Our customers run CNC turret punch presses and need a punch and die set for 4.6 mm round holes in 2 mm mild steel.
It works in the A station of a thick turret, and we want to supply it ourselves.

1. Volume: 4,000 sets a year, in lots.
2. Duty: sheet with a shear strength of 350 MPa, at up to 600 hits a minute.
3. Upper turret: the bore is 26 mm. Its key needs a keyway 5 mm wide, with the floor 10.5 mm from the axis, running 61 mm up from the tool's lower face. The press's lifter carries a flange 35.5 mm across and 5 mm thick, underside 110 mm above the lower face.
4. Ram: it strikes the top of the tool with a flat face and sets the bottom of the stroke. The tool is 207 to 210 mm long as delivered.
5. Oil mist at 4 to 6 bar comes down the ram's centre. It has to oil the sliding faces inside and outside the tool.
6. Above the flange, nothing may be wider than 42 mm. Fingers and neighbouring tools must be kept off moving parts there.
7. Lower turret: the holder takes a die 25.4 mm across and 30.2 mm high. It has a place for a 3 mm pin, 8.5 mm above its seat.
8. The tool must free itself from the sheet at every hit, new or sharpened.
9. At least 2 mm can be sharpened off the punch. Its reach into the die is then restored with hand tools, in steps of 0.4 mm or finer.
10. A doubled sheet must not make parts of the tool collide.
11. The tool comes apart by hand for sharpening, yet stays together when lifted out.
12. We are a tooling maker with CNC lathes, mills, grinders, wire erosion, presses and a hardening shop. Suppliers offer springs, seals, fasteners, castings, forgings, mouldings, sheet work, heat treatment and coatings.

**Design reasoning**

**1. Work out one hit**

- Cutting force is π × 4.6 × 2 × 350 = 10.1 kN. A doubled sheet takes 20.2 kN.
- For stripping I allow a tenth of the cutting force, 1.0 kN.
- The point rests 1 mm inside the guide, so the guide clamps the sheet first. It then passes 2 mm of sheet and goes 3 mm into the die, a stroke of 6 mm.
- I allow 2.5 mm of sharpening. The point then rests 3.5 mm inside, and the stroke grows to 8.5 mm.
- A doubled sheet under a sharpened punch takes 3.5 + 4 + 3 = 10.5 mm. I design for 13 mm.

**2. Put the stripping spring above the turret**

A spring inside the guide would make a slimmer tool. A 22 mm pocket leaves 2 mm of wall in the 26 mm body and room for a 21.5 mm spring. At a coil index of 4 its wire is 4.3 mm, and it reaches 670 MPa at about 870 N. That is too weak even at full stroke.

Above the flange there is room for a 34 mm spring of 6 mm wire with seven active coils.

- Rate: 79,500 × 6⁴ / (8 × 28³ × 7) = 84 N/mm.
- It is 85 mm free and 73 mm fitted, so the preload is 12 × 84 = 1.0 kN.
- As the point leaves the sheet the spring is 72 mm long and gives 13 × 84 = 1.09 kN.
- Solid length is nine coils × 6 = 54 mm. At 13 mm of travel 6 mm of gaps remain.
- Corrected shear stress at the end of a normal hit is 1.34 × 8 × 1,512 × 28 / (π × 6³) = 670 MPa. At this hit rate the chrome-silicon wire needs shot peening and presetting.

**3. Keep the preload inside the punch unit**

The punch is one piece: point, trunk and stem. Its 45 degree shoulder pulls up into a collar, the spring stands on the collar, and the head on the stem holds the spring down. The guide carries none of the preload at rest, so it can be pulled off by hand while the spring stays captive.

An O-ring on the collar holds the guide. It has a 1.8 mm cord in a 1.5 mm deep space, a squeeze of 17%. I estimate 20 to 40 N of friction, against about 3 N of guide weight.

**4. Size the punch for the push**

- M2 high-speed steel at 61 HRC suits the edge. At the 4.56 mm root of the point the stress is 10,100 / 16.3 = 620 MPa, and twice that on a doubled sheet.
- At 13 mm of travel the stripper's inner face stands 16 mm up the point. The point is therefore slender for 18.5 mm before an R13 blend thickens it.
- As a free column the point buckles at π² × 210,000 × 21.2 / (4 × 18.55²) = 32 kN, above the 20.2 kN of a doubled sheet.
- The 15.875 mm trunk runs in a 15.9 mm bore. This leaves 2.55 mm of guide wall under the turret keyway.
- The stem is threaded M12 x 1.25. Below the head its root, less the 3 mm mist hole, has 79 mm² and carries 128 MPa.

**5. Reset the length by quarter turns**

Shims under the head would mean releasing 1 kN of spring at each sharpening. One locking groove and one screw would give steps of a full pitch, 1.25 mm, which is too coarse. Four grooves give 1.25 / 4 = 0.31 mm.

Two dog-point screws, 90 degrees apart in the head, drop into the grooves at every quarter turn. They lock by form and leave the thread flanks alone. Eight steps make up the 2.5 mm.

Each step raises the head, and a press may have only 100.6 mm of room above the flange's underside. A tool delivered at 209 mm would rise from 99 to 101.5 mm there, so such a press could use five of the eight steps. That restores 1.56 mm, short of the 2 mm asked for. At 208 mm all eight steps end at 98 + 2.5 = 100.5 mm.

Screwing the head down against the spring takes about 1,008 × (0.2 + 0.78 + 1.68) = 2.7 N m with friction of 0.12, and unscrewing it takes less. A key in the trunk runs in a slot of the guide, so the guide can be held to stop the punch turning.

**6. Lead the mist to the sliding faces**

Mist enters the hole in the stem, crosses to a channel along the trunk, and feeds two ring grooves and the room round the point. It leaves through four notches in the stripper opening and a 2.5 mm vent into the keyway. The keyway crosses the lower of two oil grooves outside the guide.

**7. Choose the die clearance and land**

The die opening is 5.0 mm. That is 0.2 mm a side, a tenth of the sheet. The straight land is 3 mm, equal to the penetration, so the point pushes each slug to the 8 mm relief bore. D2 at 59 HRC resists wear.

**8. Cover the spring without adding a stop**

An aluminium tube, 38 mm across, hangs from the head. Its lower edge stands 17.5 mm above the spring's seat on the collar at rest and 4.5 mm at 13 mm of travel. The tube has to stop short of the collar, so alone it would leave 17.5 mm of the spring open at rest, and 20 mm once the head is reset for a fully sharpened punch.

A sleeve closes this gap. It is turned in one piece with the collar and rises 24 mm from the spring's seat, around the outside of the tube. It is 41.5 mm across, and its 39.5 mm bore clears the tube by 0.75 mm a side.

**9. Make it from bar**

The pieces we make are round, and most need ground faces. At 4,000 a year, in lots, forging dies would still leave that turning and grinding to do.

- **Guide** (42CrMo4): turned, milled and hardened, then ground and honed. The stripper opening is wire-cut last. A relief under the flange lets the grinding wheel run out.
- **Punch:** turned, with threads, holes and grooves cut before hardening, then ground. A heat treater draws the stem back to about 42 HRC, because a thread left at 61 HRC would be brittle under blows.
- **Key** (O1): turned, flats milled, hardened and ground.
- **Collar and head** (42CrMo4): turned and heat-treated to about 40 HRC, tough rather than hard.
- **Cover:** turned from tube and painted white.
- **Die:** turned, drilled, hardened and ground, with the opening wire-cut.
- **Spring:** coiled, ends ground, peened by a supplier and coated black.
- **Bought:** one 17 x 1.8 nitrile O-ring and two ISO 4028 M6 x 10 screws with locking patch.

**10. Assemble from the stem end, guide last**

1. Press the key into the trunk, flats along the axis.
2. Roll the O-ring onto the collar. Slide the collar and then the spring over the stem.
3. Press the cover onto the head.
4. Screw the head down, which preloads the spring. Tighten both screws into their grooves.
5. Oil the trunk, line up the key and push the guide on until the flanges meet.
6. Pack with the die.

**11. Check against the brief**

1. Volume: bar work suits the lots, but it isn't shown that 4,000 sets fit our machines. The hours per set have to be worked out.
2. Duty: the strength of point and stem is met. The point's 620 MPa, or 1,240 MPa on a doubled sheet, is under the 2,000 MPa and more that M2 bears in compression at 61 HRC. The stem's 128 MPa, trebled for the thread's notch, is 384 MPa, under some 600 MPa of fatigue strength at 42 HRC. Spring life at 600 hits a minute is to be tested, and depends on the peening.
3. Upper turret: met. The body is 25.98 mm, and flange and keyway are to the given sizes.
4. Length: met at 208 mm as delivered.
5. Oiling: to be tested. No passage leads to the upper outside groove, so its oil has to seep in past the sliding faces. If it stays dry, the guide needs a hole from the bore to this groove.
6. Width: met at 41.5 mm, across the collar's sleeve. Guarding: met. The sleeve overlaps the cover by 6.5 mm at rest, and by 4 mm once the head is reset for a fully sharpened punch.
7. Die: met, 25.4 × 30.2 mm, with the pin hole.
8. Stripping: missed on a doubled sheet. A single sheet has 1.09 kN against 1.0 kN by calculation, new and sharpened. The margin is small, so it is to be tested. By the same rule a doubled sheet takes 2.0 kN, and the spring gives at most 1.7 kN there, so it may hold the point. The spring must be stronger, with 2.0 kN left as the point leaves the sheet, and still allow 13 mm of travel. A stack of disc springs has to be worked out for this and tried on doubled sheet, since the tenth is only an allowance, and the head will be harder to turn.
9. Sharpening: met where the press has 100.5 mm of room above the flange's underside, 2.5 mm in steps of 0.31 mm, with a 3 mm hex key for the screws. The brief's longest tool shows only 210 − 110 = 100 mm, so the buyer has still to confirm the room. Without it the head must be made 0.5 mm lower. The head is round, without spanner flats, so it is turned by hand or with a strap wrench.
10. Doubled sheet: met. It needs 10.5 mm, and the first contact, key on slot end, comes at 17 mm. The tool has no lower stop, so the ram setting must respect this.
11. Handling: the O-ring's hold is to be tested.
12. Making: our shop and suppliers cover the work except honing the guide's bore. We need a honing tool for our lathes, or a supplier for it.

**12. Hold the set until its spring is strong enough**

The model below still has the weaker spring. The stronger one holds up release for every press.

design.py (build123d, millimetres) builds the pieces and their assembly, and ends with product, the parts list, where each made piece names the folder of its shop programs.

FILE: design.py
"""Thick turret punch and die set, A station, round 4.6. Each round piece has its axis on Z."""
from math import radians, sin, sqrt, tan

from build123d import *


def arc_run(radius, rise):
    """How far an arc runs along its tangent until it has risen so much."""
    return sqrt(radius**2 - (radius - rise) ** 2)


# The cut
POINT_D = 4.6
DIE_CLEARANCE = 0.4
SHEET, PENETRATION = 2, 3  # mild steel, and the point's way into the die
CUT_FORCE, PRESS_FORCE = 10000, 200000  # newtons
RECESS = 1  # point behind the stripper face
REGRIND = 2.5  # taken off the point in its life
WORK_STROKE, STROKE = 9, 13  # the punch in the guide: its longest hit, and its overtravel on a slug or doubled sheet
EDGE = 0.4  # broken edges
DRILL_CONE = tan(radians(31)) / 2  # length of a 118 degree point for each mm of diameter

# Guide: thick turret A station, slides in a 26 bore on the turret's key
GUIDE_D, GUIDE_L, NOSE_R = 25.98, 115, 1
FLANGE_D, FLANGE_T = 35.5, 5
FLANGE_Z = GUIDE_L - FLANGE_T
OIL_GROOVES_Z, GROOVE_R, GROOVE_DEPTH = (32, 66), 2, 0.8
RELIEF_L, RELIEF_DEPTH = 4, 0.5  # grinding relief under the flange; its radius stays inside the body's diameter
KEYWAY_W, KEYWAY_L, KEYWAY_FLOOR = 5, 61, 10.5
KEYWAY_CHAMFER, KEYWAY_LEAD, KEYWAY_ROOT_R = 0.9, 1, 0.5
VENT_D, VENT_Z = 2.5, 6
STRIPPER_D = POINT_D + 0.2
STRIPPER_T = 4
NOTCH_D = 1  # four air notches in the stripper opening
DRILLED_D, BORE_D = 15.5, 15.9
BORE_Z = STRIPPER_T + 0.5  # reamer and hone run out at the stripper, far below the trunk's travel
SOCKET_D, SOCKET_DEPTH, SOCKET_LEAD = 20, 9, (0.6, 1.5)  # takes the collar
SLOT_W, SLOT_L, SLOT_Z, SLOT_CHAMFER, SLOT_FLOOR = 4, 24, 83, 0.5, 9.7  # key slot and the groove that leads to it

# Punch, measured from its cutting face
PUNCH_L = 206
BLEND_R, BLEND_D = 13, 12.7  # runs out at the station's largest point
TRUNK_D, TRUNK_Z, TRUNK_TOP, TRUNK_LEAD = 15.875, 28, 106, (0.3, 2)
STEM_D, PITCH, THREAD_L = 12, 1.25, 29  # M12 x 1.25
SHOULDER, SHOULDER_R = (TRUNK_D - STEM_D) / 2, 2  # the return stop
ROOT_D = POINT_D - 0.04  # the point's back taper eases stripping
POINT_L = TRUNK_Z - arc_run(BLEND_R, (BLEND_D - ROOT_D) / 2)
RING_GROOVES_Z = (40, 64)  # both stay below the key slot
LOCK_W, LOCK_L, LOCK_FLOOR, LOCK_R = 4.2, 10, 3.8, 0.3  # four grooves for the set screws, sunk into the thread's core
MIST_D, MIST_DEPTH, MIST_MOUTH, CROSS_D, CROSS_Z = 3, 110, 5, 2, 98  # oil mist holes
CHANNEL_W, CHANNEL_FLOOR = 3, 7  # leads the mist down to the point
KEY_Z, KEY_HOLE_D, KEY_SEAT = 90, 5, 1.3

# Punch key
KEY_D, KEY_L, KEY_FLATS, KEY_FLAT_L = KEY_HOLE_D + 0.02, 8, SLOT_W - 0.2, 2.5
KEY_HOLE_TIP = (KEY_D - 2 * EDGE) * DRILL_CONE  # the key bottoms in the drill's cone

# Collar, measured from the face that sits on the guide
COLLAR_T = 5
COLLAR_BORE = 12.25
SLEEVE_D, SLEEVE_BORE, SLEEVE_L = 41.5, 39.5, 24  # closes the gap under the spring's cover, which moves inside it
PLUG_D, PLUG_L = SOCKET_D - 0.2, GUIDE_L - RECESS - TRUNK_TOP
SPIGOT_D, SPIGOT_L, SPIGOT_CHAMFER = 21, 8, 1  # centres the spring, on the head too
RING_BORE, RING_CORD, GLAND_W, GLAND_Z = 17, 1.8, 2.5, -4.5  # ISO 3601 O-ring

# Stripping spring and its cover
SPRING_D, WIRE_D = 34, 6
SPRING_L, SPRING_FREE, SPRING_COILS = 73, 85, 7  # ends closed and ground
COVER_D, COVER_BORE, COVER_L, COVER_EDGE = 38, 35.5, 59, 0.3
LIP_BORE, LIP_T = 32, 3.2  # the cover's lip, caught between the head and the spring's end

# Head, measured from the spring seat
HEAD_D, HEAD_H, CROWN_H, CROWN_D, RIM_CHAMFER = 37, 15, 3, 33, 0.8
STEP_D, STEP_H = LIP_BORE + 0.06, 3.5  # the lip's press seat
SCREW_D, SCREW_Z, SCREW_MOUTH, SCREW_ANGLES = 6, 8, 7, (0, 90)
SCREW_L, DOG_D, DOG_L, DOG_EDGE, HEX_AF, HEX_DEPTH = 10, 4, 3, 0.3, 3, 3.5  # ISO 4028 M6 x 10
HEAD_TURN = -26  # first set screw from the keyway

# Die: thick turret A station, 25.4 x 30.2 in its holder
DIE_D, DIE_H, DIE_FACE_D, DIE_CONE_H, DIE_BLEND_R = 25.4, 30.2, 17.5, 5.5, 1.5
DIE_OPENING = POINT_D + DIE_CLEARANCE
WAIST_Z, WAIST_R, WAIST_DEPTH = 9.5, 6, 0.7
PIN_HOLE_D, PIN_HOLE_Z = 3, 8.5
PIN_HOLE_DEPTH = 5
LAND, SLUG_D = 3, 8

SPRING_Z = GUIDE_L + COLLAR_T
HEAD_Z = SPRING_Z + SPRING_L
TILT, ROLL = 3.87, -20
NOSE_HEIGHT = GUIDE_D / 2 - NOSE_R * sin(radians(TILT))
DIE_X, DIE_Y, DIE_TURN = 37.5, 12, -102

UP = (Align.CENTER, Align.CENTER, Align.MIN)
DOWN = (Align.CENTER, Align.CENTER, Align.MAX)


def rims(body, d):
    """The circular edges of one diameter, lowest first."""
    return body.edges().filter_by(GeomType.CIRCLE).filter_by(lambda e: abs(2 * e.radius - d) < 1e-3).sort_by(Axis.Z)


def stripper_opening():
    with BuildSketch() as opening:
        Circle(STRIPPER_D / 2)
        with PolarLocations(STRIPPER_D / 2, 4):
            Circle(NOTCH_D / 2)
    return opening.sketch


def make_guide():
    neck = GUIDE_D / 2 - RELIEF_DEPTH
    with BuildPart() as guide:
        with BuildSketch(Plane.XZ):
            with BuildLine():
                relief = RadiusArc((neck, FLANGE_Z - RELIEF_DEPTH), (GUIDE_D / 2, FLANGE_Z), RELIEF_DEPTH)
                Polyline(relief @ 1, (FLANGE_D / 2, FLANGE_Z), (FLANGE_D / 2, GUIDE_L), (0, GUIDE_L), (0, 0), (GUIDE_D / 2, 0),
                         (GUIDE_D / 2, FLANGE_Z - RELIEF_L), (neck, FLANGE_Z - RELIEF_L + RELIEF_DEPTH), relief @ 0)
            make_face()
        revolve(axis=Axis.Z)
        fillet(rims(guide, GUIDE_D)[0], NOSE_R)
        chamfer(rims(guide, FLANGE_D), EDGE)
        with Locations(*[(0, 0, z) for z in OIL_GROOVES_Z]):
            Torus(GUIDE_D / 2 + GROOVE_R - GROOVE_DEPTH, GROOVE_R, mode=Mode.SUBTRACT)
        # Bore, closed by the stripper face; the socket's conical floor leads the trunk in
        with Locations((0, 0, GUIDE_L)):
            Hole(DRILLED_D / 2, GUIDE_L - STRIPPER_T)
            CounterBoreHole(BORE_D / 2, SOCKET_D / 2, SOCKET_DEPTH, GUIDE_L - BORE_Z)
            Cone(SOCKET_D / 2, SOCKET_D / 2 + SOCKET_LEAD[0], SOCKET_LEAD[1], align=DOWN, mode=Mode.SUBTRACT)
        with Locations((0, 0, GUIDE_L - SOCKET_DEPTH)):
            Cone(0, SOCKET_D / 2, SOCKET_D / 2, align=DOWN, mode=Mode.SUBTRACT)
        extrude(stripper_opening(), STRIPPER_T, mode=Mode.SUBTRACT)
        # Chamfered keyway with a lead-in, and the vent in its floor
        with BuildSketch(Plane.YZ.offset(KEYWAY_FLOOR)):
            SlotOverall(2 * KEYWAY_L, KEYWAY_W, rotation=90)
            Trapezoid(KEYWAY_W + 2 * KEYWAY_LEAD, KEYWAY_LEAD, 45, align=(Align.CENTER, Align.MIN))
        extrude(amount=GUIDE_D / 2, mode=Mode.SUBTRACT)
        floor = guide.faces().filter_by(Plane.YZ).sort_by(Axis.X)[-1]
        fillet(floor.edges().sort_by(Axis.Z)[1:], KEYWAY_ROOT_R)
        with BuildSketch(Plane.YZ.offset(GUIDE_D / 2)):
            SlotOverall(2 * (KEYWAY_L + KEYWAY_CHAMFER), KEYWAY_W + 2 * KEYWAY_CHAMFER, rotation=90)
        extrude(amount=-2 * KEYWAY_CHAMFER, taper=45, mode=Mode.SUBTRACT)
        with BuildSketch(Plane.YZ), Locations((0, VENT_Z)):
            Circle(VENT_D / 2)
        extrude(amount=GUIDE_D / 2, mode=Mode.SUBTRACT)
        # Chamfered slot for the punch key, and the groove from the socket down to it
        with BuildSketch(Plane.YZ), Locations((0, SLOT_Z)):
            SlotOverall(SLOT_L, SLOT_W, rotation=90)
        extrude(amount=-GUIDE_D, mode=Mode.SUBTRACT)
        with BuildSketch(Plane.YZ.offset(-GUIDE_D / 2)), Locations((0, SLOT_Z)):
            SlotOverall(SLOT_L + 2 * SLOT_CHAMFER, SLOT_W + 2 * SLOT_CHAMFER, rotation=90)
        extrude(amount=2 * SLOT_CHAMFER, taper=45, mode=Mode.SUBTRACT)
        with Locations((-SLOT_FLOOR / 2, 0, SLOT_Z)):
            Box(SLOT_FLOOR, SLOT_W, GUIDE_L - SLOT_Z, align=UP, mode=Mode.SUBTRACT)
    return guide.part


def lock_groove():
    with BuildPart() as groove:
        with BuildSketch(Plane.YZ.offset(LOCK_FLOOR)), Locations((0, PUNCH_L)):
            SlotOverall(2 * LOCK_L, LOCK_W, rotation=90)
        extrude(amount=STEM_D / 2)
        fillet(groove.faces().sort_by(Axis.X)[0].edges(), LOCK_R)
    return groove.part


def make_punch():
    with BuildPart() as punch:
        with BuildSketch(Plane.XZ):
            with BuildLine():
                blend = RadiusArc((ROOT_D / 2, POINT_L), (BLEND_D / 2, TRUNK_Z), BLEND_R)
                Polyline(blend @ 1, (TRUNK_D / 2 - TRUNK_LEAD[0], TRUNK_Z), (TRUNK_D / 2, TRUNK_Z + TRUNK_LEAD[1]),
                         (TRUNK_D / 2, TRUNK_TOP), (STEM_D / 2, TRUNK_TOP + SHOULDER),
                         (STEM_D / 2, PUNCH_L), (0, PUNCH_L), (0, 0), (POINT_D / 2, 0), blend @ 0)
            make_face()
        revolve(axis=Axis.Z)
        fillet(rims(punch, STEM_D)[0], SHOULDER_R)
        chamfer(rims(punch, STEM_D)[-1], PITCH)
        with Locations(*[(0, 0, z) for z in RING_GROOVES_Z]):
            Torus(TRUNK_D / 2 + GROOVE_R - GROOVE_DEPTH, GROOVE_R, mode=Mode.SUBTRACT)
        # Locking grooves in the thread
        groove = lock_groove()
        with PolarLocations(0, 4):
            add(groove, mode=Mode.SUBTRACT)
        # Mist passage: down the stem, across to the channel, along the trunk
        with Locations((0, 0, PUNCH_L)):
            CounterSinkHole(MIST_D / 2, MIST_MOUTH / 2, MIST_DEPTH, counter_sink_angle=60)
        with BuildSketch(Plane.YZ), Locations((0, CROSS_Z)):
            Circle(CROSS_D / 2)
        extrude(amount=TRUNK_D, mode=Mode.SUBTRACT)
        with BuildSketch(Plane.YZ.offset(CHANNEL_FLOOR)):
            SlotCenterToCenter(2 * CROSS_Z, CHANNEL_W, rotation=90)
        extrude(amount=TRUNK_D / 2, mode=Mode.SUBTRACT)
        # Blind hole for the key
        with Locations(key_place() * Pos(0, 0, KEY_HOLE_D * DRILL_CONE - KEY_HOLE_TIP)):
            Cylinder(KEY_HOLE_D / 2, KEY_L, align=UP, mode=Mode.SUBTRACT)
            Cone(0, KEY_HOLE_D / 2, KEY_HOLE_D * DRILL_CONE, align=DOWN, mode=Mode.SUBTRACT)
    return punch.part


def key_place():
    """The key's inner end in the punch; the key points away from the guide's keyway."""
    return Rot(0, 0, 180 - HEAD_TURN) * Pos(KEY_SEAT, 0, KEY_Z) * Rot(0, 90, 0)


def make_key():
    with BuildPart() as key:
        Cylinder(KEY_D / 2, KEY_L, align=UP)
        chamfer(rims(key, KEY_D), EDGE)
        with Locations((0, 0, KEY_L)), GridLocations(0, KEY_FLATS + KEY_D, 1, 2):
            Box(KEY_D, KEY_D, KEY_FLAT_L, align=DOWN, mode=Mode.SUBTRACT)
    return key.part


def make_collar():
    with BuildPart() as collar:
        Cylinder(SLEEVE_D / 2, COLLAR_T + SLEEVE_L, align=UP)
        with Locations((0, 0, COLLAR_T)):
            Cylinder(SLEEVE_BORE / 2, SLEEVE_L, align=UP, mode=Mode.SUBTRACT)
        Cylinder(SPIGOT_D / 2, COLLAR_T + SPIGOT_L, align=UP)
        chamfer(rims(collar, SPIGOT_D)[-1], SPIGOT_CHAMFER)
        Cylinder(PLUG_D / 2, PLUG_L, align=DOWN)
        chamfer([*rims(collar, SLEEVE_D), rims(collar, PLUG_D)[0]], EDGE)
        with BuildSketch(Plane.XY.offset(GLAND_Z)):
            Circle(SOCKET_D / 2)
            Circle(RING_BORE / 2, mode=Mode.SUBTRACT)
        extrude(amount=GLAND_W / 2, both=True, mode=Mode.SUBTRACT)
        # The countersink seats the punch's shoulder
        with Locations(Pos(0, 0, -PLUG_L) * Rot(180, 0, 0)):
            CounterSinkHole(COLLAR_BORE / 2, TRUNK_D / 2, counter_sink_angle=90)
        fillet(rims(collar, COLLAR_BORE)[0], SHOULDER_R)
    return collar.part


def make_o_ring():
    with BuildPart() as ring:
        Torus((RING_BORE + RING_CORD) / 2, RING_CORD / 2)
    return ring.part


def make_spring():
    with BuildPart() as spring:
        Cylinder(SPRING_D / 2, SPRING_L, align=UP)
        Hole(SPRING_D / 2 - WIRE_D)
    return spring.part


def make_head():
    with BuildPart() as head:
        with BuildSketch(Plane.XZ):
            Polygon((0, -SPIGOT_L), (SPIGOT_D / 2, -SPIGOT_L), (SPIGOT_D / 2, 0), (STEP_D / 2, 0), (STEP_D / 2, STEP_H),
                    (HEAD_D / 2, STEP_H), (HEAD_D / 2, HEAD_H - CROWN_H), (CROWN_D / 2, HEAD_H), (0, HEAD_H), align=None)
        revolve(axis=Axis.Z)
        chamfer(rims(head, SPIGOT_D)[0], SPIGOT_CHAMFER)
        chamfer(rims(head, STEP_D)[0], EDGE)
        chamfer(rims(head, HEAD_D)[0], RIM_CHAMFER)
        Hole(STEM_D / 2)
        chamfer(rims(head, STEM_D), EDGE)
        with Locations(*screw_places(HEAD_D / 2)):
            CounterSinkHole(SCREW_D / 2, SCREW_MOUTH / 2, HEAD_D / 2, counter_sink_angle=90)
    return head.part


def screw_places(radius):
    """Places on the set screws' axes in the head, Z pointing outward."""
    return [Rot(0, 0, a) * Pos(radius, 0, SCREW_Z) * Rot(0, 90, 0) for a in SCREW_ANGLES]


def make_set_screw():
    with BuildPart() as screw:
        Cylinder(SCREW_D / 2, SCREW_L - DOG_L, align=DOWN)
        chamfer(rims(screw, SCREW_D), EDGE)
        Cylinder(DOG_D / 2, SCREW_L, align=DOWN)
        chamfer(rims(screw, DOG_D)[0], DOG_EDGE)
        with BuildSketch():
            RegularPolygon(HEX_AF / 2, 6, major_radius=False)
        extrude(amount=-HEX_DEPTH, mode=Mode.SUBTRACT)
    return screw.part


def make_cover():
    with BuildPart() as cover:
        Cylinder(COVER_D / 2, COVER_L, align=UP)
        Hole(LIP_BORE / 2)
        Cylinder(COVER_BORE / 2, COVER_L - LIP_T, align=UP, mode=Mode.SUBTRACT)
        chamfer([*rims(cover, COVER_D), rims(cover, COVER_BORE)[0], rims(cover, LIP_BORE)[-1]], COVER_EDGE)
    return cover.part


def make_die():
    with BuildPart() as die:
        with BuildSketch(Plane.XZ):
            Polygon((SLUG_D / 2, 0), (DIE_D / 2, 0), (DIE_D / 2, DIE_H - DIE_CONE_H), (DIE_FACE_D / 2, DIE_H),
                    (DIE_OPENING / 2, DIE_H), (DIE_OPENING / 2, DIE_H - LAND),
                    (SLUG_D / 2, DIE_H - LAND - (SLUG_D - DIE_OPENING) * DRILL_CONE), align=None)
        revolve(axis=Axis.Z)
        fillet(rims(die, DIE_FACE_D), DIE_BLEND_R)
        chamfer(rims(die, DIE_D)[0], EDGE)
        with Locations((0, 0, WAIST_Z)):
            Torus(DIE_D / 2 + WAIST_R - WAIST_DEPTH, WAIST_R, mode=Mode.SUBTRACT)
        with Locations(Pos(DIE_D / 2, 0, PIN_HOLE_Z) * Rot(0, 90, 0)):
            Hole(PIN_HOLE_D / 2, PIN_HOLE_DEPTH)
    return die.part


if __name__ == "__main__":
    tool = Pos(0, 0, NOSE_HEIGHT) * Rot(TILT - 90, 0, 0) * Rot(0, 0, ROLL - 90)
    punch_place = tool * Pos(0, 0, RECESS) * Rot(0, 0, HEAD_TURN)
    head_place = tool * Pos(0, 0, HEAD_Z) * Rot(0, 0, HEAD_TURN)
    screws = [head_place * place for place in screw_places(LOCK_FLOOR + SCREW_L)]
    set_screw = make_set_screw()
    assembly = Compound(children=[
        tool * make_guide(),  # Guide-1
        punch_place * make_punch(),  # Punch-1
        punch_place * key_place() * make_key(),  # Key-1
        tool * Pos(0, 0, GUIDE_L) * make_collar(),  # Collar-1
        tool * Pos(0, 0, GUIDE_L + GLAND_Z) * make_o_ring(),  # O-ring-1
        tool * Pos(0, 0, SPRING_Z) * make_spring(),  # Spring-1
        head_place * make_head(),  # Head-1
        head_place * Pos(0, 0, STEP_H - COVER_L) * make_cover(),  # Cover-1
        *[place * set_screw for place in screws],  # Set screw
        Pos(DIE_X, DIE_Y, 0) * Rot(0, 0, DIE_TURN) * make_die(),  # Die-1
    ])

    def on_axis(z):
        return list((tool * Pos(0, 0, z)).position)

    def outward(place):
        return list(place.z_axis.direction)

    to_head, to_point = outward(tool), outward(tool * Rot(180, 0, 0))
    die_way = Vector(-DIE_X, -(DIE_Y + SHEET + DIE_H + DIE_D / 2), 0)
    product = {
        "name": "Thick turret punch and die set, A station",
        "yearly": 4000,
        "part_of": "turret punch press",
        "stands": False,  # at work it hangs in the turret
        "pieces": {
            "Guide": {"folder": "guide", "material": "alloy steel 42CrMo4", "finish": "steel"},
            "Punch": {"folder": "punch", "material": "high-speed steel M2", "finish": "steel", "threads": [
                {"male": True, "d": STEM_D, "pitch": PITCH, "from": [0, 0, PUNCH_L], "to": [0, 0, PUNCH_L - THREAD_L]}]},
            "Key": {"folder": "key", "material": "tool steel O1", "finish": "steel"},
            "Collar": {"folder": "collar", "material": "alloy steel 42CrMo4", "finish": "steel"},
            "Spring": {"folder": "spring", "material": "spring steel", "finish": "black paint"},  # chrome-silicon wire
            "Head": {"folder": "head", "material": "alloy steel 42CrMo4", "finish": "steel", "threads": [
                {"male": False, "d": STEM_D, "pitch": PITCH, "from": [0, 0, -SPIGOT_L], "to": [0, 0, HEAD_H]}]},
            "Cover": {"folder": "cover", "material": "aluminium 6061-T6", "finish": "white paint"},
            "Die": {"folder": "die", "material": "tool steel D2", "finish": "steel"},
            "O-ring": {"bought": f"ORING {RING_BORE}x{RING_CORD}", "material": "rubber NBR"},
            "Set screw": {"bought": "dog point set screw ISO 4028 M6x10 with locking patch", "material": "steel",
                          "finish": "blackened steel", "threads": [
                {"male": True, "d": SCREW_D, "pitch": 1, "from": [0, 0, 0], "to": [0, 0, DOG_L - SCREW_L]}]},
        },
        "bodies": {
            "collar": ["Collar-1", "O-ring-1"],
            "guide": ["Guide-1"],
            "punch": ["Punch-1", "Key-1"],
            "head": ["Head-1", "Cover-1"],
            "screw 1": ["Set screw-1"],
            "screw 2": ["Set screw-2"],
            "die": ["Die-1"],
        },
        "joins": [["Key-1", "Punch-1", "press"], ["Cover-1", "Head-1", "press"]],
        "joints": [
            # The ram sets the bottom of the stroke; the whole tool's travel on the press's lifter is left out
            {"name": "stroke", "type": "slide", "on": "collar", "moves": "punch", "at": on_axis(GUIDE_L),
             "axis": to_point, "range": [0, STROKE]},
            {"name": "guide off", "type": "slide", "on": "collar", "moves": "guide", "at": on_axis(GUIDE_L),
             "axis": to_point, "range": [0, GUIDE_L], "comes_out": True, "lifted": True, "holds_by": ["O-ring-1", "Guide-1"]},
            # Restores the length from head to point after sharpening; the point then rests deeper and strips with the same force
            # Both screws lock it at each quarter turn, and beyond this range the head screws off
            {"name": "length", "type": "screw", "on": "punch", "moves": "head", "at": on_axis(HEAD_Z),
             "axis": to_head, "pitch": PITCH, "range": [0, 360 * REGRIND / PITCH],
             "after": {"lock 1": 360 * DOG_L, "lock 2": 360 * DOG_L}, "holds_by": ["Set screw-1", "Punch-1"]},
            *[{"name": f"lock {n}", "type": "screw", "on": "head", "moves": f"screw {n}", "at": list(place.position),
               "axis": outward(place), "pitch": 1, "range": [0, 360 * (HEAD_D / 2 - LOCK_FLOOR)], "comes_out": True}
              for n, place in enumerate(screws, 1)],
            {"name": "die", "type": "turn-slide", "on": "collar", "moves": "die", "at": [DIE_X, DIE_Y + DIE_D / 2, 0],
             "axis": list(die_way.normalized()), "about": [-1, 0, 0], "loose": True,
             "range": {"slide": [0, 120], "turn": [0, 90]}},
        ],
        "stops": [{"joint": "stroke", "at": 0, "between": ["Punch-1", "Collar-1"]},
                  {"joint": "guide off", "at": 0, "between": ["Guide-1", "Collar-1"]}],
        "springs": [{"copy": "Spring-1", "from": ["collar", on_axis(SPRING_Z)], "to": ["head", on_axis(HEAD_Z)]}],
        "order": [
            {"put": ["Punch-1"]},
            {"put": ["Key-1"], "from": outward(punch_place * key_place()), "travel": 10},
            {"group": "collar", "steps": [{"put": ["Collar-1"]}, {"put": ["O-ring-1"], "from": to_point, "travel": 10}]},  # stretched on
            {"put": ["@collar"], "from": to_head, "travel": 110},
            {"put": ["Spring-1"], "from": to_head, "travel": 95},
            {"group": "head", "steps": [{"put": ["Head-1"]}, {"put": ["Cover-1"], "from": to_point, "travel": 20}]},
            {"put": ["@head"], "from": to_head, "travel": 80},  # screwed down, which preloads the spring
            *[{"put": [f"Set screw-{n}"], "from": outward(place), "travel": 20} for n, place in enumerate(screws, 1)],
            {"put": ["Guide-1"], "from": to_point, "travel": 120},
            {"put": ["Die-1"], "from": [0, 0, 1], "travel": 40},
        ],
        "show": [
            {"move": {"stroke": WORK_STROKE}, "seconds": 0.8},
            {"move": {"stroke": 0}, "seconds": 0.6},
            {"move": {"die.slide": die_way.length}, "seconds": 1},
            {"move": {"die.turn": 90}, "seconds": 0.8},
            *[{"move": {"stroke": depth}, "seconds": 0.7} for depth in (RECESS + SHEET + PENETRATION, 0) * 2],
        ],
        "spec": {
            "mates": [["Die-1", "turret die A"]],
            "size": [None, 210, None],
            "grams": 1000,
            # The drive is the press's ram, which strikes the head
            "work": [{"drive": "stroke", "by": "motor", "out": "stroke", "travel": WORK_STROKE, "newtons": CUT_FORCE, "rated": PRESS_FORCE}],
            "loads": [{"on": "Punch-1", "newtons": CUT_FORCE, "way": to_head, "at": on_axis(RECESS)},
                      {"on": "Head-1", "newtons": CUT_FORCE, "way": to_point, "at": on_axis(HEAD_Z + HEAD_H)},
                      {"joint": "stroke", "newtons": CUT_FORCE},
                      {"on": "Die-1", "newtons": CUT_FORCE, "way": [0, 0, -1], "at": [DIE_X, DIE_Y, DIE_H]}],
            "flows": [{"of": "air", "bar": 5, "in": on_axis(PUNCH_L - 5), "bore": 1,
                       "out": list((tool * Pos(KEYWAY_FLOOR - 1, 0, VENT_Z)).position)}],
        },
    }
